Kick-off: ducted thruster for the small survey vehicles

Our inspection vehicles, both remotely operated and autonomous, need their own electric ducted thruster. Crews lose dives to leaking units and to propellers jammed by weed or line. We'll build 300 a year.

**What it must do**
- Give 66 N of thrust ahead and at least 30 N astern, continuously, from 48 V DC, drawing 350 W at full thrust ahead.
- Work at 850 m in sea water, sealed to IP68, from -2 to 30 °C.
- Survive a propeller stopped dead by rope, with no parts to replace afterwards.
- Run six months in the water between services. The crew must be able to change whatever wears or corrodes away on the outside of the hull with hand tools.

**What it must fit**
- No more than 130 mm across and 210 mm long over everything, and no more than 1.8 kg in air.
- The vehicle grips the unit in a saddle clamp, 59 mm bore and 25 mm wide.
- A steady bracket bolts to the nose end with two M5 screws, parallel to the axis, 12 mm apart and on a line 6 mm off the axis.
- The vehicle's cable ends in an eight-contact subsea connector rated at 5 A a contact. Its bulkhead half has a 7/16-20 UNF shank, 12.7 mm long.
- The vehicle supplies 48 V through a 10 A fuse and sends speed commands on a CAN bus. It also has a separate 24 V stop loop that can give 10 mA; when the loop opens, the drive must go dead. There is no room on the vehicle for a separate motor controller.

**Cost**
Aim for 1,500 euros a unit to build. Any tooling must pay for itself within the first year's 300 units.

Processes and suppliers are open. Please come back with a layout, the load cases behind it, and a plain list of what is met and what still needs testing.

**Design reasoning**

Stations below are millimetres from the nozzle's outlet plane, rising toward the nose.

**1. What 66 N at 850 m asks for**
- Sea pressure is 850 m × 1,025 kg/m³ × 9.81 = 8.5 MPa.
- I take a 101.2 mm propeller on a 55 mm hub. I estimate 2,150 r/min and 1.2 N m at 66 N, which is 270 W at the shaft. That leaves 80 W of the 350 W for losses in gears, motor and driver.
- Other cases: thrust astern, and a propeller stopped dead.

**2. Torque crosses the wall by magnets, not by a shaft**
- A shaft seal would rub at about 0.9 m/s on an 8 mm shaft under 8.5 MPa. It would need oil compensation and would be the first thing to leak.
- A flooded motor avoids the seal, but puts silt in its air gap and still needs a dry driver.
- So eight magnets on the dry shaft pull eight in the propeller hub. Every hull seal is then a static O-ring.
- The rings are concentric. Facing discs would add their pull to the thrust bearing.
- I estimate slip at 3.7 N m, three times the load. A sudden stop slips the magnets instead of breaking teeth.

**3. A small motor with one planetary stage**
- The motor is 50 mm across with a 14 mm stack, rated at 0.42 N m. Driving directly, it would need 14 × 1.2 / 0.42 = 40 mm of stack. That adds about 250 g, against some 60 g for the gears, and uses up the whole 1.8 kg.
- Sun 24, planets 21 and ring 66 give 1 + 66/24 = 3.75:1.
- Full thrust asks 1.2 / (3.75 × 0.95) = 0.34 N m at 8,060 r/min. The motor gives 0.42 N m at 8,500.
- The driver limits the motor to 0.84 N m, or 3.0 N m at the output, so the magnets hold under full drive.
- Two 608 bearings carry the output shaft. The motor shaft runs in a 684 inside the planet carrier and a 688 in the bearing plate, preloaded by a wave washer.

**4. A 1 mm titanium can between the magnets**
- Magnet to magnet is 2.5 mm: 0.5 band and air, 1.0 can, 0.45 water, 0.4 liner, 0.15 epoxy.
- Hoop stress at the can's bore is 2 × 8.5 × 17.5² / (17.5² - 16.5²) = 153 MPa. Grade 2 titanium yields at about 275.
- Annealed 316 yields near 205 and pits in crevices. Aluminium conducts some fourteen times better than titanium, so eddy losses would rise about as much.

**5. The propeller runs wet on a sleeve that can be changed**
- Two PEEK bushes turn on a ground 316 sleeve over the can's spindle.
- Thrust ahead goes through the front bush's flange into the sleeve's collar: 66 N / 163 mm² = 0.40 MPa.
- Thrust astern goes through an acetal washer, a steel washer and an M5 locknut.
- The hub stands 1.2 mm off the can's flange and the bush flange is 1 mm thick, so a worn-out flange still keeps the hub clear.
- Three holes in the dome let water flow through.

**6. The hull follows the 59 mm clamp**
- The 6061 housing has 28 mm of plain cylinder between strut collar and set screws, enough for the 25 mm clamp.
- Its thinnest full ring is 1.9 mm, at the front of the collar's seat: 2 × 8.5 × 26.9² / (26.9² - 25.0²) = about 125 MPa, against 240 yield.
- The stator is bonded straight into the housing, so the sea cools it.

**7. Nozzle and leaning struts**
- The throat is 102.8 mm, which leaves 0.8 mm at the blade tips. At -2 °C acetal shrinks by 110e-6 × 102.8 × 22 = 0.25 mm on the diameter, and 0.68 mm remains.
- An aluminium nozzle would weigh about 330 g; acetal weighs about 170 g.
- The strut roots sit at station 74 and the nozzle ends at 67. Straight radial struts would meet it only with their tails, so they lean back 33°.

**8. Driver and cable in the nose**
- The power board lies on a thermal pad on the bearing plate; the control board stands 8 mm above it.
- Contacts carry 5 A, so 48 V and its return take two each. The stop loop and CAN take the other four.
- The stop loop drives an optocoupler at 5 mA. When it opens, both converters go off, and the bridge with them.
- The connector sits on the side of a square steel post, which leaves the end free for the bracket's M5 screws. Its wires run down the post's 8 mm bore. No cable crosses a moving joint.

**9. Mixed metals in sea water**
- Titanium and stainless steel would eat the aluminium, so the aluminium hull parts are hard anodised and a zinc anode is screwed through the collar into the housing.
- At an assumed 1.2 mA it lasts 11.5 g × 0.78 A h/g / 1.2 mA = 7,500 h, about ten months.

**Making 300 a year**
- Nozzle: turned from acetal tube. A mould at an assumed 15,000 euros adds 50 euros to each of the first year's units.
- Propeller: investment cast in 316, then turned, reamed and polished. Bar would start at about 4.5 kg for a part under 0.4 kg.
- Housing, cap and collar: turned and milled. The wet fits leave 0.04 mm on the diameter for each anodised surface.
- Can: turned outside while solid, then bored.
- Struts: sawn from a streamlined extrusion, ends milled.
- Planets and sun: hobbed and case-hardened. Ring gear: broached.
- Bought: motor, magnets, bearings, bushes, connector, seals, fasteners and anode.

**Assembly**
1. From the housing's nose end: rear bearings, circlip, output shaft with planets, ring gear, gear cover, key, stator, rotor, wave washer, bearing plate.
2. Pad, power board, pillars, control board. One Hall input shares the processor's boot pin, so set its option bytes before closing.
3. Fit post and connector to the cap, plug in the leads, close the cap and lock it with three set screws.
4. From the rear: magnet carrier, collar with struts, can. Then the anode from the side, and stud and sleeve from the rear.
5. Propeller, guided on against the magnets' pull; washers and nut at 3 N m; nozzle last.

**Service**
Four screws free the nozzle and one nut frees the propeller. Sleeve and washers then slide off. The anode has one screw, which can be reached once the nozzle is off. The bushes are pressed into the hub; a small internal puller can grip behind them.

**Check against the brief**
- 66 N ahead, 30 N astern, continuous running: to be tested.
- 48 V, 350 W: to be tested. 350 / 48 = 7.3 A, under the fuse.
- 850 m, IP68: to be tested. The stresses above leave factors of about 1.8 and 1.9 on yield.
- -2 to 30 °C: tip gap met, about 0.6 mm when cold and with the bushes' play taken up; motor and driver temperatures to be tested.
- Stopped propeller: to be tested. The slip torque is an estimate.
- Six months between services: to be tested, for anode and bushes.
- Hand-tool service: met for sleeve, washers and anode; changing the pressed bushes is to be tested.
- Size: met, 116 mm across and 190 mm long, against 130 and 210.
- 1.8 kg: to be tested. The estimate is 1.6 kg.
- Clamp, bracket and connector: met, with 28 mm of 59 mm cylinder for the 25 mm clamp, two M5 holes 12 mm apart on a line 6 mm off the axis, and a 7/16-20 UNF port threaded 14.7 mm deep for the 12.7 mm shank.
- CAN and stop loop: to be tested.
- No separate controller: met, both driver boards are in the nose.
- 1,500 euros and tooling payback: not costed. The turned nozzle, cast propeller and extruded struts aim at them, but part prices, and the casting and extrusion tools spread over 300 units, must still be worked out.

**Still open**
- The magnets overhang the front bush. About 0.12 mm of radial wear in both bushes would let the liner touch the can, so play must be checked at each service. If six months' running wears them further, the 0.45 mm water gap must grow.
- The nut bears inside the sleeve's bore line, so the 1.2 mm retaining washer may dish at 3 N m. A flanged locknut, whose face reaches past the 8 mm bore, must replace the plain one before release.
- The anode is small. A higher current than assumed shortens its life in proportion. Above about 2 mA it misses six months, so the current must be measured, and the anode enlarged if need be.

design.py (build123d, millimetres) builds the pieces and their assembly, and ends with product, the parts list, where each made piece names the folder of its shop programs. Its other words: bodies: what moves as one, the first standing still; joins: how the copies of a body hold; joints: a tree, each at 0 in the pose drawn; couples: gears, screws, belts and cables; cables: drawn only; order: each copy with the way it comes from, and how far; show: about six seconds of the product at work; stands: false if it is held, hung or bolted down; mounted: what a wall, door or bench holds; part_of: the larger machine; in_place: wound, tied or threaded where it sits; yearly: how many are made in a year; spec: the ratings, loads, sizes and flows of such a product; drives: what moves each axis. Part 1 of 2:

FILE: design.py
"""Ducted underwater thruster: a brushless motor in a sealed body drives the propeller through a planetary stage and a magnetic coupling.

The large round pieces share one origin: on the centre line, in the nozzle's outlet plane, with z toward the nose.
A name that ends in _Z is a station along that line; one that ends in _D is a diameter.
"""

import math

from build123d import *


# Fits, on the diameter
PRESS = 0.02
SLIP = 0.03
RUN = 0.05
COAT = 0.04  # what hard anodising adds to a diameter: the wet fits leave room for it

# Screw holes: clearance and counterbore
M25_CLEAR, M25_HEAD_BORE = 2.7, 5
M3_CLEAR, M3_HEAD_BORE = 3.4, 6
M4_CLEAR, M4_HEAD_BORE = 4.5, 8

# O-ring grooves for a 1.5 cord
CORD = 1.5
GROOVE_W = 2
GROOVE_DEPTH = 1.2
LEAD_IN = 20  # degrees

# Nozzle
NOZZLE_D = 116
NOZZLE_OUTLET_D = 114
NOZZLE_LENGTH = 67
THROAT_D = 102.8
FLARE_D = 110.8
FLARE_Z = 9
BELL_Z = 50.5
BELL_ANGLE = 15
NOZZLE_SCREW_Z = 58.8  # where the screws cross the bell
NOZZLE_SEAT = 1.8  # wall left under their heads

# Struts and their collar
STRUTS = 4
ROLL = 45  # the struts stand on the diagonals
STRUT_RAKE = 33
STRUT_T = 7
STRUT_CHORD = 14
STRUT_FLANK = 3
STRUT_TAIL_T = 1.4
STRUT_ROOT_R = 30.1
STRUT_ROOT_Z = 74
STRUT_SCREW_Z = 74.3
STRUT_LEDGE = 2.4
STRUT_THREAD = 7
COLLAR_D = 61
COLLAR_TAIL_D, COLLAR_TAIL_Z = 57.6, 66
COLLAR_SEAT_D = 54
COLLAR_END_Z = 83
COLLAR_LIP = 1.5
COLLAR_KEY_R = 24  # a flat in the lip clocks the struts

# Zinc anode: it lies in a slot of the collar, and its screw bonds it to the housing
ANODE_LENGTH, ANODE_W, ANODE_H, ANODE_SEAT = 20, 14, 7, 3.7
ANODE_R, ANODE_Z, ANODE_ANGLE = 29.2, 60.5, 135
ANODE_SCREW_Z, ANODE_THREAD = 66, 5.2

# Propeller
PROP_D = 101.2
BLADES = 3
BLADE_ANGLE = 108
# Left-hand blade sections: radius, trailing edge (across, station), leading edge (across, station), thickness
BLADE_SECTIONS = [(22, (8.4, 21.9), (-8.4, 37.8), 4.2), (37, (11.4, 22.6), (-11.4, 36.4), 3), (52, (15, 23.2), (-13.4, 34.4), 1.8)]
BLADE_EDGE_R = 0.65
BLADE_FILLET = 1.5
BLADE_CORNER_Z, BLADE_CORNER_R = 35.4, 5  # rounds the tip into the leading edge
HUB_D = 55
HUB_END_Z = 48.8  # clears the can's flange even when the thrust bush is worn through
DOME_D = 54.2
DOME_Z = -22
DOME_FACE_D = 18.6
DOME_ANGLE = 15
DOME_R = 15
DOME_WALL = 3.3
SEAM_Z = 18.3  # the turned dome ends here in a fine step
FLUSH_HOLES = 3
FLUSH_D = 3.2
FLUSH_CIRCLE_D = 23
BOSS_D = 18
POCKET_D = 49
POCKET_Z = 22

# Spindle, wet bearings and washers
SPINDLE_D = 8
SLEEVE_COLLAR_D, SLEEVE_COLLAR_T = 18, 2.5  # takes the thrust ahead
STUD_D, STUD_LENGTH = 5, 20  # M5 x 0.8
STUD_Z = -32.5
BUSH_BORE, BUSH_D, BUSH_LENGTH, BUSH_FLANGE_D, BUSH_FLANGE_T = 10, 12, 10, 18, 1
THRUST_WASHER_D, THRUST_WASHER_T = 18, 2.4
WASHER_D, WASHER_T = 17, 1.2
END_FLOAT = 0.4  # set by facing the thrust washer

# Magnetic coupling
POLES = 8
MAGNET_ARC = 44.5  # the arcs close their ring and so set their own pitch
MAGNET_Z, MAGNET_LENGTH = 27, 16
INNER_MAGNET_D = (26, 32)
OUTER_MAGNET_D = (37, 43)
GLUE_LINE = 0.05
BAND_T = 0.15
LINER_BORE, LINER_D = 35.9, 36.7
IRON_OVERHANG, IRON_PILOT, IRON_D = 1, 4, 48.5
CARRIER_Z, CARRIER_D, CARRIER_NOSE_D = 24, 29, 12
CARRIER_KEY_W, CARRIER_KEY_LENGTH, CARRIER_KEY_SEAT, CARRIER_KEY_WAY = 2, 18, 1.2, 1  # DIN 6885

# Containment can
CAN_D, CAN_BORE = 35, 33
CAN_END_Z, CAN_FLOOR_Z = 16, 20
FLANGE_Z, FLANGE_END_Z = 50, 60
CAN_SCREWS, CAN_SCREW_CIRCLE_D = 6, 45

# Motor: a frameless 50 mm frame with a stack of 14, which carries its own Hall latches
STATOR_D, STATOR_BORE, STACK, STACK_Z = 50, 35, 14, 82
WINDING_D, WINDING_H = (37.6, 46.8), 4
TERMINAL_D, TERMINAL_T = (35.8, 46.2), 1.2
STATOR_KEY_W, STATOR_KEY_LENGTH, STATOR_KEY_R = 2, 16, 23.9  # one key clocks stator and bearing plate in the housing
SLOTS, MOTOR_POLES = 18, 20
ROTOR_D, ROTOR_BORE, ROTOR_OVERHANG = 33.8, 26, 2

# Planetary stage: the sun is cut on the motor shaft, the ring stands, and the output shaft carries the planets
MODULE, PRESSURE_ANGLE, BACKLASH = 0.5, 20, 0.05
SUN_TEETH, PLANET_TEETH, PLANETS = 24, 21, 3
GEAR_Z, GEAR_W = 69, 6.5
GEAR_PLAY = 0.1  # at each end of a planet
PLANET_BOSS_D, PLANET_BOSS_H = 8.6, 0.25
RING_D, RING_TIP_D, RING_PRESS = 40, 32.2, 0.08
NEEDLE_BEARING = (3, 6.5, 6)  # HK0306: bore, outside, width
PIN_HEAD_D, PIN_HEAD_T = 8, 1
PLANET_FLANGE_D, PLANET_FLANGE_T = 30, 4.5
COVER_D, COVER_BORE, COVER_T, COVER_GAP = 42, 34.5, 0.8, 0.2  # keeps the grease in; its gap is round the rotor hub's neck

# Shafts and ball bearings
SHAFT_D, SHAFT_Z, SHAFT_COLLAR_D, SHAFT_SEAT_D = 8, 22, 12, 10
SHAFT_CLIP_D, SHAFT_CLIP_T = 7.6, 0.8  # DIN 471
REAR_BEARING = (8, 12.5, 22, 7)  # 608: bore, inner ring, outside, width
REAR_BEARING_Z, REAR_BEARINGS = 47, 2
BORE_CLIP_D, BORE_CLIP_T = 23, 1  # DIN 472
PILOT_BEARING = (4, 5.6, 9, 4)  # 684
FRONT_BEARING = (8, 10.6, 16, 5)  # 688
FRONT_BEARING_Z = 95
WAVE_H = 0.9
ROTOR_HUB_Z, ROTOR_HUB_END_Z, ROTOR_NECK_D, ROTOR_FLANGE_T = 77, 92, 16, 1.5
KEY_W, KEY_LENGTH, KEY_SEAT, KEY_WAY = 3, 10, 1.8, 1.4  # DIN 6885: the depths in shaft and hub

# Housing
BODY_D = 59  # takes the vehicle's saddle clamp
BODY_END_Z = 117
NECK_Z = 44.5
SPIGOT_D, SPIGOT_Z = 50, 54.5
NECK_GROOVES_Z = (47, 50.6)
WELL_D, WELL_Z = 35, 63.6
CAVITY_D, CAVITY_Z = 48.8, 77
SEAL_BORE, MOUTH_D = 52, 52.6
RELIEF_D, RELIEF_W, RELIEF_ANGLE = 53.6, 3.2, 30  # keeps the cap's O-rings off the set screws' holes

# Bearing plate and boards
PLATE_D, PLATE_Z, PLATE_RIM_T, PLATE_T, PLATE_BOSS_D = 51, 102.2, 1.8, 4.3, 20
BOARD_D, CONTROL_D = 43, 42
PAD_T, POWER_T, CONTROL_T = 0.5, 1.6, 1.2
PAD_STOP_D, PAD_STOP_H = 5.5, 0.4  # bosses under the pillars, which squeeze the pad by a fifth
PLATE_RING_D = 44.5  # an O-ring in the end of the cap holds the plate on its shoulder
PILLAR_R, PILLAR_H, PILLAR_ANGLES = 17.5, 8, (60, 180, 300)
PHASE_R, PHASE_ANGLES, PHASE_PIN_D, PHASE_SOCKET_D, PHASE_SOCKET_H = 19.2, (-22, 0, 22), 1.5, 3, 4
HALL_LEAD_R, HALL_LEAD_ANGLE, HALL_LEAD_WAY = 19, 140, 5
BUS_AT, BUS_SOCKET, BUS_HEADER = (-2.5, -14.4), (9, 6.2, 5.5), (11.3, 7.6, 5.5)  # two blades take the supply down to the bridge
# Sockets: the middle of the footprint, the way that the mouth faces, and the body's width, depth behind and before that middle, and height
SUPPLY_SOCKET = ((-2.5, -14.8), 90, (12, 3.4, 4.2, 2))
SIGNAL_SOCKET = ((-13.5, -7.5), 0, (6, 1.7, 2.6, 2.9))
HALL_SOCKET = ((-3.6, 10.2), 180, (8, 1.7, 2.6, 2.9))
HEADER_AT, HEADER_PINS, HEADER_PITCH, HEADER_SOCKET_H = (-1.5, 14.3), 7, 1.27, 4.4
PLUG_OUT = 1.5

# Cap, post and connector
NOSE_Z, NOSE_ANGLE, NOSE_WALL = 135, 39, 4
CAP_BORE = 44
CAP_GROOVES_Z = (105.2, 108.3)
CAP_SCREW_Z, CAP_SCREW_ANGLES = 113.5, (0, 120, 240)
PRY_D, PRY_R, PRY_DEPTH, PRY_ANGLES = 8, 26.9, 1.2, (60, 240)  # the second notch lines up with a set screw
POST_W, POST_END_Z, POST_EDGE_R = 21, 157.5, 0.5
STEM_D, STEM_Z, STEM_BORE = 12, 126, 8  # M12 x 1
DOWEL_D, DOWEL_AT, DOWEL_HOLE = 2, (7.8, 7.8), 4
PORT_D, PORT_Z, PORT_SHANK, PORT_THREAD = 11.11, 146, 12.7, 14.7  # 7/16-20 UNF port for a micro-circular bulkhead connector
PORT_POTTED, PORT_RING_D = 7, 13  # the connector's wires are moulded into its shank, and an O-ring lies under its hexagon
PORT_BOSS_D, PORT_BOSS_H = 20, 6.5  # its faced seat stands clear of the cap, for a socket spanner and the cable's locking sleeve
MOUNT_AT, MOUNT_THREAD = [(-6, -6), (6, -6)], 7  # two M5 for a bracket

# Sizes that follow from those above
HEIGHT = NOZZLE_D / 2
SLEEVE_COLLAR_Z = CAN_END_Z - SLEEVE_COLLAR_T
BUSH_Z = SLEEVE_COLLAR_Z - BUSH_FLANGE_T
SHOULDER_Z = DOME_Z - THRUST_WASHER_T - END_FLOAT
MAGNET_END_Z = MAGNET_Z + MAGNET_LENGTH
IRON_Z, IRON_END_Z = MAGNET_Z - IRON_OVERHANG, MAGNET_END_Z + IRON_OVERHANG
LIP_Z = FLANGE_END_Z + COLLAR_LIP
CAN_SEAT_Z = FLANGE_Z + 2.6
BORE_CLIP_Z = REAR_BEARING_Z + REAR_BEARINGS * REAR_BEARING[3]
RING_TEETH = SUN_TEETH + 2 * PLANET_TEETH
RATIO = 1 + RING_TEETH / SUN_TEETH
ORBIT_R = MODULE * (SUN_TEETH + PLANET_TEETH) / 2
PLANET_FLANGE_END_Z = GEAR_Z - GEAR_PLAY
PLANET_FLANGE_Z = PLANET_FLANGE_END_Z - PLANET_FLANGE_T
PILOT_BEARING_Z = PLANET_FLANGE_END_Z - PILOT_BEARING[3]
COVER_Z = GEAR_Z + GEAR_W + 0.1
TERMINAL_Z = STACK_Z + STACK + WINDING_H
STATOR_KEY_Z = PLATE_Z + PLATE_RIM_T - STATOR_KEY_LENGTH
WAVE_Z = FRONT_BEARING_Z + FRONT_BEARING[3]
PAD_Z = PLATE_Z + PLATE_T
POWER_Z = PAD_Z + PAD_STOP_H
PILLAR_Z = POWER_Z + POWER_T
CONTROL_Z = PILLAR_Z + PILLAR_H
CONTROL_TOP_Z = CONTROL_Z + CONTROL_T
CAP_Z = PLATE_Z + PLATE_RIM_T + 0.1
NOSE_FLOOR_Z = NOSE_Z - NOSE_WALL
CAP_SCREW_TIP_R = BODY_D / 2 - 5
RELIEF_Z, RELIEF_END_Z = CAP_SCREW_Z - RELIEF_W / 2, CAP_SCREW_Z + RELIEF_W / 2
PORT_Y = POST_W / 2 + PORT_BOSS_H
UP = (Align.CENTER, Align.CENTER, Align.MIN)
DOWN = (Align.CENTER, Align.CENTER, Align.MAX)
OUTWARD = (Align.MIN, Align.CENTER, Align.MIN)


def tan(degrees):
    return math.tan(math.radians(degrees))


def polar(radius, degrees):
    return radius * math.cos(math.radians(degrees)), radius * math.sin(math.radians(degrees))


def R(size):
    """A corner with this radius."""
    return "radius", size


def C(size):
    """A corner with this chamfer."""
    return "chamfer", size


def corners(points):
    """Works the corners of a closed outline of (u, v[, corner]). Each gives nodes (u, v, radius of the arc that ends there); a positive radius turns left."""
    worked = []
    for k, (u, v, *corner) in enumerate(points):
        if not corner:
            worked.append([(u, v, 0)])
            continue
        here, (kind, size) = Vector(u, v), corner[0]
        back, on = ((Vector(*points[i % len(points)][:2]) - here).normalized() for i in (k - 1, k + 1))
        leg = size / tan(back.get_angle(on) / 2) if kind == "radius" else size
        radius = math.copysign(size, on.cross(back).Z) if kind == "radius" else 0
        start, end = here + back * leg, here + on * leg
        worked.append([(start.X, start.Y, 0), (end.X, end.Y, radius)])
    return worked


def outline(points, plane=Plane.XY):
    """The sketch of a closed outline."""
    nodes = sum(corners(points), [])
    with BuildSketch(mode=Mode.PRIVATE) as sketch:
        with BuildLine():
            for (*start, _), (*end, radius) in zip(nodes, nodes[1:] + nodes[:1]):
                if radius:
                    RadiusArc(tuple(start), tuple(end), -radius)
                else:
                    Line(tuple(start), tuple(end))
        make_face()
    return plane * sketch.sketch


def half_section(outside, inside):
    """The sketch of a turned piece, from its outside and its inside as (diameter, station[, corner]), both from rear to front."""
    return outline([(d / 2, *rest) for d, *rest in outside + inside[::-1]], Plane.XZ)


def band(inner_d, outer_d, z, length):
    """The half section of a plain ring or groove."""
    return half_section([(outer_d, z), (outer_d, z + length)], [(inner_d, z), (inner_d, z + length)])


def radial(radius, z, degrees=0, lean=0):
    """A place on a round face, with its z pointing outward and leaning toward the outlet."""
    return Rot(0, 0, degrees) * Pos(radius, 0, z) * Rot(0, 90 + lean, 0)


def bell_d(z):
    return THROAT_D + 2 * (z - BELL_Z) * tan(BELL_ANGLE)


# ---------------------------------------------------------------- Nozzle, struts and collar

STRUT_ANGLES = [k * 360 / STRUTS for k in range(STRUTS)]
NOZZLE_SCREW = radial(bell_d(NOZZLE_SCREW_Z) / 2, NOZZLE_SCREW_Z, lean=BELL_ANGLE)
STRUT_SCREW = radial(STRUT_ROOT_R + STRUT_LEDGE, STRUT_SCREW_Z)
STRUT_HOME = radial(STRUT_ROOT_R, STRUT_ROOT_Z, lean=STRUT_RAKE) * Rot(0, 0, 180)

NOZZLE = (
    [(NOZZLE_OUTLET_D, 0, R(0.8)), (NOZZLE_D, NOZZLE_LENGTH - 5), (NOZZLE_D, NOZZLE_LENGTH, R(1.2))],
    [(FLARE_D, 0, R(0.8)), (THROAT_D, FLARE_Z, R(30)), (THROAT_D, BELL_Z, R(20)), (bell_d(NOZZLE_LENGTH), NOZZLE_LENGTH, R(1.2))],
)


def make_nozzle():
    with BuildPart() as nozzle:
        revolve(half_section(*NOZZLE), Axis.Z)
        with Locations(*[Rot(0, 0, a) * NOZZLE_SCREW * Pos(0, 0, NOZZLE_SEAT) for a in STRUT_ANGLES]):
            Cylinder(M3_HEAD_BORE / 2, 5, align=UP, mode=Mode.SUBTRACT)
            Cylinder(M3_CLEAR / 2, 4, align=DOWN, mode=Mode.SUBTRACT)
    return nozzle.part


STRUT_SECTION = [
    (STRUT_T / 2, -STRUT_T / 2, R(STRUT_T / 2 - 0.1)),
    (STRUT_T / 2, STRUT_T / 2, R(STRUT_T / 2 - 0.1)),
    (-STRUT_FLANK, STRUT_T / 2, R(8)),
    (STRUT_T / 2 - STRUT_CHORD, STRUT_TAIL_T / 2, R(0.6)),
    (STRUT_T / 2 - STRUT_CHORD, -STRUT_TAIL_T / 2, R(0.6)),
    (-STRUT_FLANK, -STRUT_T / 2, R(8)),
]
STRUT_SAG = 0.09  # the flat outer end beds on its two edges
# The room between collar and nozzle, as (radius, station)
STRUT_GAP = [
    (COLLAR_TAIL_D / 2, FLANGE_END_Z),
    (COLLAR_TAIL_D / 2, 44),
    (THROAT_D / 2 - STRUT_SAG, 44),
    (THROAT_D / 2 - STRUT_SAG, BELL_Z, R(20)),
    (bell_d(NOZZLE_LENGTH) / 2 - STRUT_SAG, NOZZLE_LENGTH),
    (STRUT_ROOT_R, COLLAR_END_Z),
    (STRUT_ROOT_R, FLANGE_END_Z + (COLLAR_TAIL_Z - FLANGE_END_Z) * (2 * STRUT_ROOT_R - COLLAR_TAIL_D) / (COLLAR_D - COLLAR_TAIL_D) - 0.2, R(5)),
]


def make_strut():
    """A streamlined vane: z runs along its span, x toward its nose."""
    own = STRUT_HOME.inverse()
    with BuildPart() as strut:
        extrude(outline(STRUT_SECTION), amount=50, both=True)
        extrude(own * outline(STRUT_GAP, Plane.XZ), amount=STRUT_T, both=True, mode=Mode.INTERSECT)
        with Locations(own * STRUT_SCREW):
            Cylinder(M25_HEAD_BORE / 2, 10, align=UP, mode=Mode.SUBTRACT)
            Cylinder(M25_CLEAR / 2, 3, align=DOWN, mode=Mode.SUBTRACT)
        with Locations(own * NOZZLE_SCREW):
            Cylinder(3 / 2, STRUT_THREAD, align=DOWN, mode=Mode.SUBTRACT)
            Cylinder(2.5 / 2, STRUT_THREAD + 1, align=DOWN, mode=Mode.SUBTRACT)
    return strut.part


COLLAR = (
    [(COLLAR_TAIL_D, FLANGE_END_Z, C(0.2)), (COLLAR_D, COLLAR_TAIL_Z, R(4)), (COLLAR_D, COLLAR_END_Z - 3, R(4)), (BODY_D, COLLAR_END_Z)],
    [(2 * COLLAR_KEY_R - 1, FLANGE_END_Z), (2 * COLLAR_KEY_R - 1, LIP_Z), (COLLAR_SEAT_D, LIP_Z), (COLLAR_SEAT_D, COLLAR_END_Z, C(0.5))],
)
COLLAR_SLOT_W = STRUT_T + 0.1
COLLAR_SLOT_Z = (FLANGE_END_Z - 4, STRUT_ROOT_Z + 1)  # the middles of its round ends
KEY_HALF = math.sqrt((SPIGOT_D / 2) ** 2 - COLLAR_KEY_R**2)
ANODE_HOME = radial(ANODE_R, ANODE_SCREW_Z, ANODE_ANGLE)
ANODE_SLOT_W = ANODE_W + 0.2


def make_strut_collar():
    with BuildPart() as collar:
        revolve(half_section(*COLLAR), Axis.Z)
        with BuildSketch(Plane.XY.offset(FLANGE_END_Z)):
            Circle(SPIGOT_D / 2 + RUN)
            split(bisect_by=Plane.XZ.offset(-COLLAR_KEY_R - RUN))
        extrude(amount=COLLAR_LIP, mode=Mode.SUBTRACT)
        with BuildSketch(*[Plane(radial(STRUT_ROOT_R, sum(COLLAR_SLOT_Z) / 2, a)) for a in STRUT_ANGLES]):
            SlotCenterToCenter(COLLAR_SLOT_Z[1] - COLLAR_SLOT_Z[0], COLLAR_SLOT_W)
        extrude(amount=1, mode=Mode.SUBTRACT)
        with Locations(*[radial(STRUT_ROOT_R, STRUT_SCREW_Z, a) for a in STRUT_ANGLES]):
            Cylinder(2.5 / 2, 5, align=DOWN, mode=Mode.SUBTRACT)
        with Locations(ANODE_HOME):
            Box(2 * ANODE_LENGTH, ANODE_SLOT_W, 2, align=UP, mode=Mode.SUBTRACT)
            Cylinder(M4_CLEAR / 2, 4, align=DOWN, mode=Mode.SUBTRACT)
    return collar.part


# ---------------------------------------------------------------- Propeller and what it carries

DOME_CORNER_Z = DOME_Z + (DOME_D - DOME_FACE_D) / 2 * tan(DOME_ANGLE)
HOLLOW_D = DOME_D - 2 * DOME_WALL
HOLLOW_CORNER_Z = DOME_CORNER_Z + DOME_WALL * tan(45 - DOME_ANGLE / 2)
HOLLOW_Z = HOLLOW_CORNER_Z - (HOLLOW_D - BOSS_D) / 2 * tan(DOME_ANGLE)
HUB_HOLLOW = [(BOSS_D, BUSH_Z), (BOSS_D, HOLLOW_Z, R(1)), (HOLLOW_D, HOLLOW_CORNER_Z, R(DOME_R - DOME_WALL))]
POCKET_MOUTH = [(POCKET_D, HUB_END_Z - 1.2), (POCKET_D + 2.4 * tan(LEAD_IN), HUB_END_Z)]
BUSH_LEAD_IN = 0.3
HUB = (
    [(DOME_FACE_D, DOME_Z), (DOME_D, DOME_CORNER_Z, R(DOME_R)), (DOME_D, SEAM_Z), (HUB_D, SEAM_Z + 0.4), (HUB_D, HUB_END_Z, C(0.3))],
    [(BUSH_D, DOME_Z, C(BUSH_LEAD_IN)), (BUSH_D, BUSH_Z, C(BUSH_LEAD_IN)), *HUB_HOLLOW, (HOLLOW_D, POCKET_Z), (POCKET_D, POCKET_Z), *POCKET_MOUTH],
)
BLADE_ANGLES = [k * 360 / BLADES for k in range(BLADES)]
BLADE_SWEEP = (
    [(PROP_D, SEAM_Z), (PROP_D, BLADE_CORNER_Z - 1, R(BLADE_CORNER_R)), (PROP_D - 24, BLADE_CORNER_Z + 5), (HUB_D, HUB_END_Z - 5)],
    [(POCKET_D + 2, SEAM_Z), (POCKET_D + 2, HUB_END_Z - 5)],
)


def blade_section(radius, trailing, leading, thickness):
    """A flat pressure face astern, an arched back ahead, and round edges."""
    chord = math.dist(trailing, leading)
    along = (Vector(0, *leading) - Vector(0, *trailing)).normalized()
    with BuildSketch(mode=Mode.PRIVATE) as section:
        with BuildLine():
            Line((0, -BLADE_EDGE_R), (chord, -BLADE_EDGE_R))
            ThreePointArc((chord, -BLADE_EDGE_R), (chord + BLADE_EDGE_R, 0), (chord, BLADE_EDGE_R))
            ThreePointArc((chord, BLADE_EDGE_R), (chord / 2, thickness - BLADE_EDGE_R), (0, BLADE_EDGE_R))
            ThreePointArc((0, BLADE_EDGE_R), (-BLADE_EDGE_R, 0), (0, -BLADE_EDGE_R))
        make_face()
    return Plane((radius, *trailing), x_dir=along, z_dir=(-1, 0, 0)) * section.sketch


def make_blade():
    with BuildPart(mode=Mode.PRIVATE) as blade:
        loft([blade_section(*row) for row in BLADE_SECTIONS])
    return blade.part


def bladed_hub(hub, sweep):
    """A turned hub with its blades, which are trimmed to the sweep and blended in at their roots."""
    with BuildPart(mode=Mode.PRIVATE) as body:
        with PolarLocations(0, BLADES):
            add(make_blade())
        revolve(half_section(*sweep), Axis.Z, mode=Mode.INTERSECT)
        revolve(Rot(0, 0, 180) * half_section(*hub), Axis.Z)
        on_hub = body.edges().filter_by(lambda edge: abs(math.hypot((edge @ 0.5).X, (edge @ 0.5).Y) - HUB_D / 2) < 0.01)
        fillet([edge for edge in on_hub if edge.geom_type not in (GeomType.LINE, GeomType.CIRCLE)], BLADE_FILLET)
    return body.part


FLUSH_AT = [polar(FLUSH_CIRCLE_D / 2, k * 360 / FLUSH_HOLES) for k in range(FLUSH_HOLES)]


def make_propeller():
    with BuildPart() as propeller:
        add(bladed_hub(HUB, BLADE_SWEEP))
        with Locations(*[(*at, DOME_Z) for at in FLUSH_AT]):
            Cylinder(FLUSH_D / 2, 8, align=UP, mode=Mode.SUBTRACT)
    return propeller.part


# The liner and the hub make an open trough, sealed at its floor by an O-ring. Back iron and magnets stand in it, drowned in epoxy
IRON_BORE = OUTER_MAGNET_D[1] + 2 * GLUE_LINE
BACK_IRON = (
    [(POCKET_D - 2 * RUN, IRON_Z, C(0.5)), (POCKET_D - 2 * RUN, IRON_Z + IRON_PILOT), (IRON_D, IRON_Z + IRON_PILOT + 0.5), (IRON_D, IRON_END_Z, C(0.3))],
    [(OUTER_MAGNET_D[1] - 3, IRON_Z), (OUTER_MAGNET_D[1] - 3, MAGNET_Z), (IRON_BORE, MAGNET_Z), (IRON_BORE, IRON_END_Z, C(0.4))],
)
LINER = (
    [(POCKET_D - RUN, POCKET_Z, C(0.3)), (POCKET_D - RUN, IRON_Z), (LINER_D, IRON_Z, R(0.4)), (LINER_D, HUB_END_Z, C(0.2))],
    [(LINER_BORE, POCKET_Z, C(0.5)), (LINER_BORE, HUB_END_Z)],
)
LINER_GROOVE_Z = (POCKET_Z + IRON_Z - GROOVE_W) / 2
# The epoxy also fills the gaps round magnets and iron, which are drawn empty
POTTING = (
    [(IRON_BORE, MAGNET_END_Z), (IRON_BORE, IRON_END_Z), (POCKET_D, IRON_END_Z), *POCKET_MOUTH],
    [(LINER_D, MAGNET_END_Z), (LINER_D, HUB_END_Z)],
)
# Both bushes run on this sleeve, which is changed when it wears: nothing rubs on the can
SLEEVE = (
    [(BUSH_BORE - RUN, SHOULDER_Z, C(0.3)), (BUSH_BORE - RUN, SLEEVE_COLLAR_Z, R(0.4)), (SLEEVE_COLLAR_D, SLEEVE_COLLAR_Z), (SLEEVE_COLLAR_D, CAN_END_Z, C(0.3))],
    [(SPINDLE_D, SHOULDER_Z), (SPINDLE_D, CAN_END_Z, C(0.8))],
)
THRUST_WASHER = (
    [(THRUST_WASHER_D, 0), (THRUST_WASHER_D, THRUST_WASHER_T, C(0.3))],
    [(BUSH_BORE + 0.1, 0), (BUSH_BORE + 0.1, THRUST_WASHER_T)],
)
WASHER = ([(WASHER_D, 0, C(0.2)), (WASHER_D, WASHER_T)], [(STUD_D + 0.1, 0), (STUD_D + 0.1, WASHER_T)])


def make_back_iron():
    with BuildPart() as iron:
        revolve(half_section(*BACK_IRON), Axis.Z)
    return iron.part


def make_liner():
    with BuildPart() as liner:
        revolve(half_section(*LINER), Axis.Z)
        revolve(band(POCKET_D - 2 * GROOVE_DEPTH, POCKET_D, LINER_GROOVE_Z, GROOVE_W), Axis.Z, mode=Mode.SUBTRACT)
    return liner.part


def make_spindle_sleeve():
    with BuildPart() as sleeve:
        revolve(half_section(*SLEEVE), Axis.Z)
    return sleeve.part


def make_thrust_washer():
    with BuildPart() as washer:
        revolve(half_section(*THRUST_WASHER), Axis.Z)
    return washer.part


def make_retaining_washer():
    with BuildPart() as washer:
        revolve(half_section(*WASHER), Axis.Z)
    return washer.part


# ---------------------------------------------------------------- Pressure hull

SPINDLE_END_Z = SHOULDER_Z + 0.3  # short of the sleeve's end, so that the nut clamps the sleeve
STUD_THREAD, STUD_DRILL, STUD_SINK_D = 13.5, 4.2, 5.4
CAN_RIM_Z = FLANGE_END_Z - 0.1  # the can seats on the spigot, just short of the collar
CENTRE_HOLE_D = 2.4
CENTRE_DEPTH = CENTRE_HOLE_D / 2 / tan(30)
CAN = (
    [
        (SPINDLE_D - SLIP, SPINDLE_END_Z, C(0.3)), (SPINDLE_D - SLIP, CAN_END_Z, R(0.8)), (CAN_D, CAN_END_Z, R(2)),
        (CAN_D, FLANGE_Z, R(0.4)), (HUB_D, FLANGE_Z, C(0.3)), (HUB_D, CAN_RIM_Z, C(0.2)),
    ],
    [
        (STUD_SINK_D, SPINDLE_END_Z), (0, SPINDLE_END_Z + STUD_SINK_D / 2 / tan(30)), (0, CAN_FLOOR_Z), (CAN_BORE - 1.6, CAN_FLOOR_Z, R(2)), (CAN_BORE, MAGNET_Z - 0.5),
        (CAN_BORE, SPIGOT_Z - 1.5), (CAN_BORE + 3 * tan(LEAD_IN), SPIGOT_Z), (SPIGOT_D + 0.1, SPIGOT_Z), (SPIGOT_D + 0.1, CAN_RIM_Z, C(0.3)),
    ],
)
CAN_SCREW_AT = [polar(CAN_SCREW_CIRCLE_D / 2, k * 360 / CAN_SCREWS) for k in range(CAN_SCREWS)]


def make_can():
    with BuildPart() as can:
        revolve(half_section(*CAN), Axis.Z)
        with Locations((0, 0, SPINDLE_END_Z)):
            Cylinder(STUD_D / 2, STUD_THREAD, align=UP, mode=Mode.SUBTRACT)
            Cylinder(STUD_DRILL / 2, STUD_THREAD + 1.3, align=UP, mode=Mode.SUBTRACT)
        with Locations(*[(*at, CAN_SEAT_Z) for at in CAN_SCREW_AT]):
            Cylinder(M25_HEAD_BORE / 2, 3, align=DOWN, mode=Mode.SUBTRACT)
            Cylinder(M25_CLEAR / 2, 3, align=UP, mode=Mode.SUBTRACT)
    return can.part


NECK_D = CAN_BORE - RUN - COAT
COLLAR_FIT_D = COLLAR_SEAT_D - RUN - 2 * COAT
CAN_SCREW_THREAD = 5
RUN_OUT_W = 2  # a groove in which the keyway ends: it lies in the full wall, well ahead of the collar's seat
RELIEF = [
    (SEAL_BORE, RELIEF_Z - (RELIEF_D - SEAL_BORE) / 2 / tan(RELIEF_ANGLE)), (RELIEF_D, RELIEF_Z),
    (RELIEF_D, RELIEF_END_Z), (MOUTH_D, RELIEF_END_Z + (RELIEF_D - MOUTH_D) / 2 / tan(RELIEF_ANGLE)),
]
HOUSING = (
    [
        (NECK_D, NECK_Z, C(0.5)), (NECK_D, SPIGOT_Z), (SPIGOT_D, SPIGOT_Z, C(0.5)), (SPIGOT_D, LIP_Z), (COLLAR_FIT_D, LIP_Z, C(0.5)),
        (COLLAR_FIT_D, COLLAR_END_Z + 0.1), (BODY_D, COLLAR_END_Z + 0.1, C(0.2)), (BODY_D, BODY_END_Z, C(0.2)),
    ],
    [
        (REAR_BEARING[2] - 3, NECK_Z), (REAR_BEARING[2] - 3, REAR_BEARING_Z), (REAR_BEARING[2], REAR_BEARING_Z), (REAR_BEARING[2], WELL_Z, C(0.5)),
        (WELL_D, WELL_Z, R(1)), (WELL_D, GEAR_Z), (RING_D, GEAR_Z), (RING_D, COVER_Z, C(0.3)), (COVER_D, COVER_Z), (COVER_D, CAVITY_Z, C(0.3)),
        (CAVITY_D, CAVITY_Z, R(1)), (CAVITY_D, STACK_Z), (STATOR_D + RUN, STACK_Z), (STATOR_D + RUN, PLATE_Z), (PLATE_D, PLATE_Z),
        (PLATE_D, CAP_Z - 0.5), (SEAL_BORE, CAP_Z - 0.1), *RELIEF, (MOUTH_D, BODY_END_Z, C(0.3)),
    ],
)


def make_housing():
    with BuildPart() as housing:
        revolve(half_section(*HOUSING), Axis.Z)
        for z in NECK_GROOVES_Z:
            revolve(band(CAN_BORE - 2 * GROOVE_DEPTH, CAN_BORE, z, GROOVE_W), Axis.Z, mode=Mode.SUBTRACT)
        revolve(band(REAR_BEARING[2], BORE_CLIP_D, BORE_CLIP_Z, BORE_CLIP_T + 0.1), Axis.Z, mode=Mode.SUBTRACT)
        revolve(band(STATOR_D, SEAL_BORE, STATOR_KEY_Z, RUN_OUT_W), Axis.Z, mode=Mode.SUBTRACT)
        with Locations((STATOR_KEY_R, 0, STATOR_KEY_Z)):
            Box(STATOR_KEY_W, STATOR_KEY_W, STATOR_KEY_LENGTH, align=OUTWARD, mode=Mode.SUBTRACT)
        with Locations((0, COLLAR_KEY_R + 2, LIP_Z)):
            Box(4 * KEY_HALF, 4, LIP_Z - SPIGOT_Z, align=DOWN, mode=Mode.SUBTRACT)
        with Locations(*[(*at, SPIGOT_Z) for at in CAN_SCREW_AT]):
            Cylinder(2.5 / 2, CAN_SCREW_THREAD, align=UP, mode=Mode.SUBTRACT)
            Cylinder(2.05 / 2, CAN_SCREW_THREAD + 0.8, align=UP, mode=Mode.SUBTRACT)
        with Locations(*[radial(BODY_D / 2, CAP_SCREW_Z, a) for a in CAP_SCREW_ANGLES]):
            Cylinder(3 / 2, 5, align=DOWN, mode=Mode.SUBTRACT)
        with Locations(radial(COLLAR_SEAT_D / 2, ANODE_SCREW_Z, ANODE_ANGLE)):
            Cylinder(4 / 2, ANODE_THREAD, align=DOWN, mode=Mode.SUBTRACT)
            Cylinder(3.3 / 2, ANODE_THREAD + 1.1, align=DOWN, mode=Mode.SUBTRACT)
    return housing.part


NOSE_D = BODY_D - 2 * (NOSE_Z - BODY_END_Z - 0.5) * tan(NOSE_ANGLE)
CAP_CONE_Z = 121.5
CAP_PLAY = RUN + 2 * COAT
GLAND_D, GLAND_DEPTH = STEM_D + 2 * GROOVE_W, 1.15
CAP_DIMPLE_D = 3.1
CAP_DIMPLE_R = CAP_SCREW_TIP_R + (CAP_DIMPLE_D - 2.3) / 2 / tan(59)  # where its drill point begins: the screw's tip beds in it
DOWEL_SLIP_D, DOWEL_DEPTH = 2.1, 2.5
PRY_AT = [polar(PRY_R + PRY_D / 2, a) for a in PRY_ANGLES]
CAP_RECESS_D, CAP_RECESS_Z = PLATE_RING_D + 2 * CORD + 0.1, PLATE_Z + PLATE_RIM_T + GROOVE_DEPTH
CAP = (
    [
        (SEAL_BORE - CAP_PLAY, CAP_Z, C(0.3)), (SEAL_BORE - CAP_PLAY, RELIEF_Z - 0.5), (MOUTH_D - CAP_PLAY, RELIEF_Z - 0.2), (MOUTH_D - CAP_PLAY, BODY_END_Z),
        (BODY_D, BODY_END_Z, C(0.2)), (BODY_D, BODY_END_Z + 0.5), (NOSE_D, NOSE_Z, R(1.2)),
    ],
    [
        (CAP_RECESS_D, CAP_Z), (CAP_RECESS_D, CAP_RECESS_Z), (CAP_BORE, CAP_RECESS_Z),
        (CAP_BORE, CAP_CONE_Z, R(3)), (CAP_BORE - 2 * (NOSE_FLOOR_Z - CAP_CONE_Z) * tan(NOSE_ANGLE), NOSE_FLOOR_Z, R(2)),
        (STEM_D + 0.1, NOSE_FLOOR_Z, C(0.3)), (STEM_D + 0.1, NOSE_Z - GLAND_DEPTH), (GLAND_D, NOSE_Z - GLAND_DEPTH), (GLAND_D, NOSE_Z),
    ],
)


def make_cap():
    with BuildPart() as cap:
        revolve(half_section(*CAP), Axis.Z)
        for z in CAP_GROOVES_Z:
            revolve(band(SEAL_BORE - 2 * GROOVE_DEPTH, SEAL_BORE, z, GROOVE_W), Axis.Z, mode=Mode.SUBTRACT)
        with Locations(*[radial(CAP_DIMPLE_R, CAP_SCREW_Z, a) for a in CAP_SCREW_ANGLES]):
            Cylinder(CAP_DIMPLE_D / 2, 3, align=UP, mode=Mode.SUBTRACT)
            Cone(0, CAP_DIMPLE_D / 2, CAP_DIMPLE_D / 2 / tan(59), align=DOWN, mode=Mode.SUBTRACT)
        with Locations((*DOWEL_AT, NOSE_Z)):
            Cylinder(DOWEL_SLIP_D / 2, DOWEL_DEPTH - 0.3, align=DOWN, mode=Mode.SUBTRACT)
        with Locations(*[(*at, BODY_END_Z) for at in PRY_AT]):
            Cylinder(PRY_D / 2, PRY_DEPTH, align=UP, mode=Mode.SUBTRACT)
    return cap.part


STEM_RELIEF = (10.6, NOSE_FLOOR_Z + 0.5, 1.6)  # diameter, station, width
PORT_DRILL, PORT_DEPTH, PORT_SINK_D = 9.9, 19.5, 11.6
POST = (
    [(STEM_D, STEM_Z, C(0.7)), (STEM_D, NOSE_Z), (POST_W * 1.5, NOSE_Z), (POST_W * 1.5, POST_END_Z)],
    [(STEM_BORE, STEM_Z, C(0.4)), (STEM_BORE, PORT_Z), (0, PORT_Z + STEM_BORE / 2 / tan(70)), (0, POST_END_Z)],
)


def make_post():
    with BuildPart() as post:
        with BuildSketch(Plane.XY.offset(STEM_Z)):
            RectangleRounded(POST_W, POST_W, POST_EDGE_R)
        extrude(amount=POST_END_Z - STEM_Z)
        revolve(half_section(*POST), Axis.Z, mode=Mode.INTERSECT)
        revolve(band(STEM_RELIEF[0], STEM_D, *STEM_RELIEF[1:]), Axis.Z, mode=Mode.SUBTRACT)
        with Locations(radial(PORT_Y, PORT_Z, 90)):
            Cylinder(PORT_BOSS_D / 2, PORT_BOSS_H, align=DOWN)
            Cone(0, PORT_SINK_D / 2, PORT_SINK_D / 2, align=DOWN, mode=Mode.SUBTRACT)
            Cylinder(PORT_D / 2, PORT_THREAD, align=DOWN, mode=Mode.SUBTRACT)
            Cylinder(PORT_DRILL / 2, PORT_DEPTH, align=DOWN, mode=Mode.SUBTRACT)
        with Locations(*[(*at, POST_END_Z) for at in MOUNT_AT]):
            Cylinder(5 / 2, MOUNT_THREAD, align=DOWN, mode=Mode.SUBTRACT)
            Cylinder(4.2 / 2, MOUNT_THREAD + 1.3, align=DOWN, mode=Mode.SUBTRACT)
        with Locations((*DOWEL_AT, NOSE_Z)):
            Cylinder(DOWEL_D / 2, DOWEL_HOLE, align=UP, mode=Mode.SUBTRACT)
            Cylinder(DOWEL_D / 2 - 0.1, DOWEL_HOLE + 0.55, align=UP, mode=Mode.SUBTRACT)
    return post.part


# ---------------------------------------------------------------- Shafts, gears and inner rotor


def tip_d(teeth):
    return MODULE * (teeth + 2)


def root_d(teeth):
    return MODULE * (teeth - 2.5)


def flank(teeth, inner_d, outer_d, thinned):
    """Three points of an involute flank, as (radius, degrees from the middle of the tooth)."""
    base_d = MODULE * teeth * math.cos(math.radians(PRESSURE_ANGLE))
    half_tooth = (math.pi / 2 - thinned / MODULE) / teeth + tan(PRESSURE_ANGLE) - math.radians(PRESSURE_ANGLE)
    start_d = max(inner_d, base_d)
    rolls = {d: math.acos(base_d / d) for d in (start_d, (start_d + outer_d) / 2, outer_d)}
    return [(d / 2, math.degrees(half_tooth - math.tan(roll) + roll)) for d, roll in rolls.items()]


def toothed(teeth, inner_d, outer_d, thinned=BACKLASH / 2):
    """The sketch of a wheel, with a tooth on +x."""
    points = flank(teeth, inner_d, outer_d, thinned)
    left, right = ([polar(radius, side * angle) for radius, angle in points] for side in (1, -1))
    with BuildSketch(mode=Mode.PRIVATE) as tooth:
        with BuildLine():
            ThreePointArc(*left)
            ThreePointArc(left[-1], (outer_d / 2, 0), right[-1])
            ThreePointArc(*right)
            Polyline(right[0], (0, 0), left[0])
        make_face()
    with BuildSketch(mode=Mode.PRIVATE) as wheel:
        Circle(inner_d / 2)
        with PolarLocations(0, teeth):
            add(tooth.sketch)
    return wheel.sketch


def tooth_gaps(teeth):
    """The sketch of what the hob takes from a blank."""
    with BuildSketch(mode=Mode.PRIVATE) as gaps:
        Circle(tip_d(teeth) / 2 + 1)
        add(toothed(teeth, root_d(teeth), tip_d(teeth) + 0.1), mode=Mode.SUBTRACT)
        fillet(gaps.vertices().filter_by(lambda corner: math.hypot(corner.X, corner.Y) < root_d(teeth) / 2 + 0.01), 0.38 * MODULE)
    return gaps.sketch


PLANET_AT = [polar(ORBIT_R, k * 360 / PLANETS) for k in range(PLANETS)]
PIN_D, PLANET_BORE = NEEDLE_BEARING[0], NEEDLE_BEARING[1] - PRESS
PILOT_RELIEF_D = 7
OUTPUT_SHAFT = (
    [
        (SHAFT_D - SLIP, SHAFT_Z, C(0.3)), (SHAFT_D - SLIP, REAR_BEARING_Z - 1), (SHAFT_D, REAR_BEARING_Z - 0.5), (SHAFT_D, BORE_CLIP_Z),
        (SHAFT_COLLAR_D, BORE_CLIP_Z, C(0.2)), (SHAFT_COLLAR_D, PLANET_FLANGE_Z, R(0.5)), (PLANET_FLANGE_D, PLANET_FLANGE_Z, C(0.3)),
        (PLANET_FLANGE_D, PLANET_FLANGE_END_Z, C(0.3)),
    ],
    [
        (CENTRE_HOLE_D, SHAFT_Z), (0, SHAFT_Z + CENTRE_DEPTH), (0, PILOT_BEARING_Z - 0.8), (PILOT_RELIEF_D, PILOT_BEARING_Z - 0.8),
        (PILOT_RELIEF_D, PILOT_BEARING_Z), (PILOT_BEARING[2], PILOT_BEARING_Z), (PILOT_BEARING[2], PLANET_FLANGE_END_Z, C(0.3)),
    ],
)
SHAFT_CLIP_W = SHAFT_CLIP_T + 0.1
PIN_SINK_D = PIN_D + 0.6
CARRIER_KEY_Z = MAGNET_Z + MAGNET_LENGTH / 2
CARRIER_KEY_HOME = radial(SHAFT_D / 2 - CARRIER_KEY_SEAT, CARRIER_KEY_Z)


def make_output_shaft():
    with BuildPart() as shaft:
        revolve(half_section(*OUTPUT_SHAFT), Axis.Z)
        revolve(band(SHAFT_CLIP_D, SHAFT_D, CARRIER_Z - SHAFT_CLIP_W, SHAFT_CLIP_W), Axis.Z, mode=Mode.SUBTRACT)
        with BuildSketch(Plane(CARRIER_KEY_HOME)):
            SlotOverall(CARRIER_KEY_LENGTH, CARRIER_KEY_W)
        extrude(amount=CARRIER_KEY_W, mode=Mode.SUBTRACT)
        with Locations(*[(*at, PLANET_FLANGE_END_Z) for at in PLANET_AT]):
            Cylinder((PIN_D - PRESS) / 2, PLANET_FLANGE_T, align=DOWN, mode=Mode.SUBTRACT)
            Cone(0, PIN_SINK_D / 2, PIN_SINK_D / 2, align=DOWN, mode=Mode.SUBTRACT)
    return shaft.part


PIN_LENGTH = PLANET_FLANGE_T + GEAR_W + 2 * GEAR_PLAY  # pressed in until it meets the anvil under the flange
PLANET_PIN = (
    [(PIN_D, 0, C(0.3)), (PIN_D, PIN_LENGTH), (PIN_HEAD_D, PIN_LENGTH), (PIN_HEAD_D, PIN_LENGTH + PIN_HEAD_T)],
    [(0, 0), (0, PIN_LENGTH + PIN_HEAD_T)],
)
PLANET = (
    [
        (PLANET_BOSS_D, 0), (PLANET_BOSS_D + 2 * PLANET_BOSS_H, PLANET_BOSS_H), (tip_d(PLANET_TEETH), PLANET_BOSS_H, C(0.3)),
        (tip_d(PLANET_TEETH), GEAR_W - PLANET_BOSS_H, C(0.3)), (PLANET_BOSS_D + 2 * PLANET_BOSS_H, GEAR_W - PLANET_BOSS_H), (PLANET_BOSS_D, GEAR_W),
    ],
    [(PLANET_BORE, 0), (PLANET_BORE, GEAR_W, C(0.3))],
)
RING_PILOT = 3  # a plain land: the ring is slid into mesh by hand before its knurl bites
RING_GEAR = (
    [(RING_D - SLIP, 0, C(0.4)), (RING_D - SLIP, RING_PILOT), (RING_D + RING_PRESS, RING_PILOT + 0.3), (RING_D + RING_PRESS, GEAR_W)],
    [(RING_TIP_D, 0, C(0.6)), (RING_TIP_D, GEAR_W)],
)
RING_GAPS = (RING_TEETH, RING_TIP_D, MODULE * (RING_TEETH + 2.5), -BACKLASH / 2)
COVER_HOLE_D = ROTOR_NECK_D + 2 * COVER_GAP
COVER = (
    [(COVER_D - RUN, COVER_Z, C(0.2)), (COVER_D - RUN, CAVITY_Z), (COVER_BORE + 3 * COVER_T, CAVITY_Z), (COVER_BORE + COVER_T, CAVITY_Z + COVER_T)],
    [(COVER_BORE, COVER_Z), (COVER_BORE, CAVITY_Z, R(0.4)), (COVER_HOLE_D, CAVITY_Z), (COVER_HOLE_D, CAVITY_Z + COVER_T, C(0.3))],
)


def make_planet_pin():
    with BuildPart() as pin:
        revolve(half_section(*PLANET_PIN), Axis.Z)
    return pin.part


def make_planet():
    with BuildPart() as planet:
        revolve(half_section(*PLANET), Axis.Z)
        extrude(tooth_gaps(PLANET_TEETH), amount=GEAR_W, dir=(0, 0, 1), mode=Mode.SUBTRACT)
    return planet.part


def make_ring_gear():
    with BuildPart() as ring:
        revolve(half_section(*RING_GEAR), Axis.Z)
        extrude(toothed(*RING_GAPS), amount=GEAR_W, dir=(0, 0, 1), mode=Mode.SUBTRACT)
    return ring.part


def make_gear_cover():
    with BuildPart() as cover:
        revolve(half_section(*COVER), Axis.Z)
    return cover.part


MOTOR_SHAFT_END_Z = WAVE_Z + 0.5
SUN_Z = GEAR_Z + PLANET_BOSS_H
KEY_Z = (ROTOR_HUB_Z + ROTOR_HUB_END_Z) / 2 + 1

MOTOR_SHAFT = (
    [
        (PILOT_BEARING[0], PILOT_BEARING_Z, C(0.3)), (PILOT_BEARING[0], PLANET_FLANGE_END_Z), (PILOT_BEARING[1], PLANET_FLANGE_END_Z), (PILOT_BEARING[1], SUN_Z),
        (tip_d(SUN_TEETH), SUN_Z, C(0.5)), (tip_d(SUN_TEETH), ROTOR_HUB_Z, C(0.2)), (SHAFT_SEAT_D - SLIP, ROTOR_HUB_Z),
        (SHAFT_SEAT_D - SLIP, FRONT_BEARING_Z, C(0.2)), (SHAFT_D, FRONT_BEARING_Z), (SHAFT_D, MOTOR_SHAFT_END_Z, C(0.4)),
    ],
    [(CENTRE_HOLE_D, PILOT_BEARING_Z), (0, PILOT_BEARING_Z + CENTRE_DEPTH), (0, MOTOR_SHAFT_END_Z - CENTRE_DEPTH), (CENTRE_HOLE_D, MOTOR_SHAFT_END_Z)],
)
KEY_HOME = radial(SHAFT_SEAT_D / 2 - KEY_SEAT, KEY_Z)


def make_motor_shaft():
    with BuildPart() as shaft:
        revolve(half_section(*MOTOR_SHAFT), Axis.Z)
        extrude(Pos(0, 0, SUN_Z) * tooth_gaps(SUN_TEETH), amount=ROTOR_HUB_Z - SUN_Z, dir=(0, 0, 1), mode=Mode.SUBTRACT)
        with BuildSketch(Plane(KEY_HOME)):
            SlotOverall(KEY_LENGTH, KEY_W)
        extrude(amount=KEY_W, mode=Mode.SUBTRACT)
    return shaft.part


ROTOR_Z = STACK_Z - ROTOR_OVERHANG
ROTOR_HUB = (
    [
        (ROTOR_NECK_D, ROTOR_HUB_Z, C(0.2)), (ROTOR_NECK_D, ROTOR_Z - ROTOR_FLANGE_T, R(0.4)), (ROTOR_BORE + 2, ROTOR_Z - ROTOR_FLANGE_T, C(0.3)),
        (ROTOR_BORE + 2, ROTOR_Z), (ROTOR_BORE - SLIP, ROTOR_Z), (ROTOR_BORE - SLIP, ROTOR_HUB_END_Z, C(0.6)),
    ],
    [(SHAFT_SEAT_D, ROTOR_HUB_Z, C(0.3)), (SHAFT_SEAT_D, ROTOR_HUB_END_Z)],
)


def make_rotor_hub():
    with BuildPart() as hub:
        revolve(half_section(*ROTOR_HUB), Axis.Z)
        with Locations((0, 0, ROTOR_HUB_Z)):
            Box(SHAFT_SEAT_D / 2 + KEY_WAY, KEY_W, ROTOR_HUB_END_Z - ROTOR_HUB_Z, align=OUTWARD, mode=Mode.SUBTRACT)
    return hub.part


CARRIER_SEAT_D = INNER_MAGNET_D[0] - 2 * GLUE_LINE
CARRIER = (
    [
        (CARRIER_D, CARRIER_Z, C(0.5)), (CARRIER_D, MAGNET_Z), (CARRIER_SEAT_D, MAGNET_Z), (CARRIER_SEAT_D, MAGNET_END_Z, C(0.3)),
        (CARRIER_NOSE_D, MAGNET_END_Z, R(0.5)), (CARRIER_NOSE_D, REAR_BEARING_Z, C(0.2)),
    ],
    [(SHAFT_D, CARRIER_Z), (SHAFT_D, REAR_BEARING_Z, C(0.4))],
)


def make_magnet_carrier():
    with BuildPart() as carrier:
        revolve(half_section(*CARRIER), Axis.Z)
        with Locations((0, 0, CARRIER_Z)):
            Box(SHAFT_D / 2 + CARRIER_KEY_WAY, CARRIER_KEY_W, REAR_BEARING_Z - CARRIER_Z, align=OUTWARD, mode=Mode.SUBTRACT)
    return carrier.part


# ---------------------------------------------------------------- Bearing plate and boards

PILLAR_AT = [polar(PILLAR_R, a) for a in PILLAR_ANGLES]
PHASE_AT = [polar(PHASE_R, a) for a in PHASE_ANGLES]
HALL_LEAD_AT = polar(HALL_LEAD_R, HALL_LEAD_ANGLE)
PHASE_WAY_D, PHASE_HOLE_D = 3.5, 2
PLATE_NOTCH_W = STATOR_KEY_W + 0.1
PAD_HOLE_D = PAD_STOP_D + 0.5
PLATE_BOSS_Z, PLATE_RECESS_D = FRONT_BEARING_Z - 0.5, 12
PLATE = (
    [(PLATE_BOSS_D, PLATE_BOSS_Z, C(0.3)), (PLATE_BOSS_D, PLATE_Z), (PLATE_D - RUN, PLATE_Z), (PLATE_D - RUN, PLATE_Z + PLATE_RIM_T, C(0.2)), (BOARD_D + 0.4, PLATE_Z + PLATE_RIM_T), (BOARD_D + 0.4, PAD_Z, C(0.3))],
    [(FRONT_BEARING[2], PLATE_BOSS_Z, C(0.4)), (FRONT_BEARING[2], WAVE_Z + WAVE_H), (PLATE_RECESS_D, WAVE_Z + WAVE_H), (PLATE_RECESS_D, PLATE_Z), (0, PLATE_Z), (0, PAD_Z)],
)


def notch(radius, degrees, width):
    """The sketch of a slot that runs out to the rim from a round end on this radius."""
    with BuildSketch(mode=Mode.PRIVATE) as slot:
        with Locations(polar(radius + 5, degrees)):
            SlotCenterToCenter(10, width, rotation=degrees)
    return slot.sketch


def make_bearing_plate():
    with BuildPart() as plate:
        revolve(half_section(*PLATE), Axis.Z)
        with Locations(*[(*at, PAD_Z) for at in PILLAR_AT]):
            Cylinder(PAD_STOP_D / 2, PAD_STOP_H, align=UP)
        for places, d in ((PILLAR_AT, 2.5), (PHASE_AT, PHASE_WAY_D)):
            with Locations(*[(*at, PLATE_Z) for at in places]):
                Cylinder(d / 2, POWER_Z - PLATE_Z, align=UP, mode=Mode.SUBTRACT)
        with BuildSketch(Plane.XY.offset(PLATE_Z)):
            add(notch(HALL_LEAD_R, HALL_LEAD_ANGLE, HALL_LEAD_WAY))
            add(notch(STATOR_KEY_R, 0, PLATE_NOTCH_W))
        extrude(amount=PLATE_T, mode=Mode.SUBTRACT)
    return plate.part


def round_blank(diameter, hole_d=M25_CLEAR):
    """The outline that pad and driver boards share: three pillar holes and a notch for the Hall leads."""
    with BuildSketch(mode=Mode.PRIVATE) as blank:
        Circle(diameter / 2)
        add(notch(HALL_LEAD_R, HALL_LEAD_ANGLE, HALL_LEAD_WAY), mode=Mode.SUBTRACT)
        with Locations(*PILLAR_AT):
            Circle(hole_d / 2, mode=Mode.SUBTRACT)
    return blank.sketch


def make_thermal_pad():
    with BuildPart() as pad:
        with BuildSketch():
            add(round_blank(BOARD_D, PAD_HOLE_D))
            with Locations(*PHASE_AT):
                Circle(PHASE_HOLE_D / 2, mode=Mode.SUBTRACT)
        extrude(amount=PAD_T)
    return pad.part


def make_power_board():
    with BuildPart() as board:
        with BuildSketch():
            add(round_blank(BOARD_D))
            with Locations(*PHASE_AT):
                Circle(PHASE_HOLE_D / 2, mode=Mode.SUBTRACT)
        extrude(amount=POWER_T)
    return board.part


def make_control_board():
    with BuildPart() as board:
        extrude(round_blank(CONTROL_D), amount=CONTROL_T)
    return board.part


# ---------------------------------------------------------------- Bought parts


def make_arc_magnet(diameters):
    with BuildPart() as magnet:
        revolve(band(*diameters, 0, MAGNET_LENGTH), Axis.Z, MAGNET_ARC)
    return magnet.part


def make_magnet_band():
    with BuildPart() as sleeve:
        revolve(band(INNER_MAGNET_D[1], INNER_MAGNET_D[1] + 2 * BAND_T, 0, MAGNET_LENGTH), Axis.Z)
    return sleeve.part


def make_potting():
    with BuildPart() as potting:
        revolve(half_section(*POTTING), Axis.Z)
    return potting.part


def make_anode():
    """Its origin is under the screw, and -x points to the nose."""
    with BuildPart() as anode:
        with BuildSketch():
            with Locations((ANODE_SCREW_Z - ANODE_Z, 0)):
                RectangleRounded(ANODE_LENGTH, ANODE_W, 3, align=(Align.MAX, Align.CENTER))
        extrude(amount=ANODE_H)
        fillet(anode.edges().group_by(Axis.Z)[-1], 1.2)
        with Locations((0, 0, ANODE_H)):
            CounterBoreHole(M4_CLEAR / 2, M4_HEAD_BORE / 2, ANODE_H - ANODE_SEAT)
    return anode.part


def make_stator_stack():
    with BuildPart() as stack:
        revolve(band(STATOR_BORE, STATOR_D, 0, STACK), Axis.Z)
        with PolarLocations(STATOR_BORE / 2, SLOTS):
            Box(2.4, 1.2, STACK, align=UP, mode=Mode.SUBTRACT)  # slot mouths
        with Locations((STATOR_KEY_R - RUN, 0)):
            Box(STATOR_KEY_W, STATOR_KEY_W + RUN, STACK, align=OUTWARD, mode=Mode.SUBTRACT)
    return stack.part


def make_stator_windings():
    inner, outer = WINDING_D
    with BuildPart() as windings:
        for face, end in ((0, -WINDING_H), (STACK, STACK + WINDING_H)):
            revolve(half_section([(outer, face), (outer, end, C(1.2))], [(inner, face), (inner, end, C(0.5))]), Axis.Z)
            with Locations((0, 0, end)), PolarLocations((inner + outer) / 4, SLOTS, start_angle=180 / SLOTS):
                Box(7, 0.8, 1.5 * WINDING_H, mode=Mode.SUBTRACT)  # between the coils
    return windings.part


def make_stator_terminals():
    """The ring on the front windings, with three Hall latches that reach down beside the magnets' ends, and three sleeved phase pins."""
    spacing = 240 / MOTOR_POLES  # 120 electrical degrees
    with BuildPart() as terminals:
        revolve(band(*TERMINAL_D, 0, TERMINAL_T), Axis.Z)
        with PolarLocations(STATOR_BORE / 2 + 0.65, 3, HALL_LEAD_ANGLE - spacing, 3 * spacing):
            Box(1, 2.8, WINDING_H - 0.2, align=DOWN)
        with Locations(*PHASE_AT):
            Cylinder(PHASE_WAY_D / 2 - 0.5, PAD_Z - 0.3 - TERMINAL_Z, align=UP)
            Cylinder(PHASE_PIN_D / 2, PILLAR_Z + PHASE_SOCKET_H + 0.5 - TERMINAL_Z, align=UP)
        chamfer(terminals.edges().group_by(Axis.Z)[-1], 0.4)
    return terminals.part


def make_motor_rotor():
    with BuildPart() as rotor:
        revolve(band(ROTOR_BORE, ROTOR_D, 0, STACK + 2 * ROTOR_OVERHANG), Axis.Z)
        with PolarLocations(ROTOR_D / 2, MOTOR_POLES):
            Box(4.2, 0.5, STACK + 2 * ROTOR_OVERHANG, align=UP, mode=Mode.SUBTRACT)  # between the magnets
    return rotor.part


def ball_r(bore, outside):
    return (outside - bore) / 7


def make_inner_ring(bore, ring_d, outside, width):
    with BuildPart() as ring:
        revolve(half_section([(ring_d, 0), (ring_d, width)], [(bore, 0, C(0.3)), (bore, width, C(0.3))]), Axis.Z)
        with Locations((0, 0, width / 2)):
            Torus((bore + outside) / 4, ball_r(bore, outside) + 0.02, mode=Mode.SUBTRACT)
    return ring.part


def make_outer_ring(bore, ring_d, outside, width):
    """With the track of the balls, and the shields, which lie below the rings' faces."""
    land = outside - (ring_d - bore)
    with BuildPart() as ring:
        revolve(half_section([(outside, 0, C(0.3)), (outside, width, C(0.3))], [(land, 0), (land, 0.3), (ring_d + 0.1, 0.3), (ring_d + 0.1, width - 0.3), (land, width - 0.3), (land, width)]), Axis.Z)
        with Locations((0, 0, width / 2)):
            Torus((bore + outside) / 4, ball_r(bore, outside))
    return ring.part
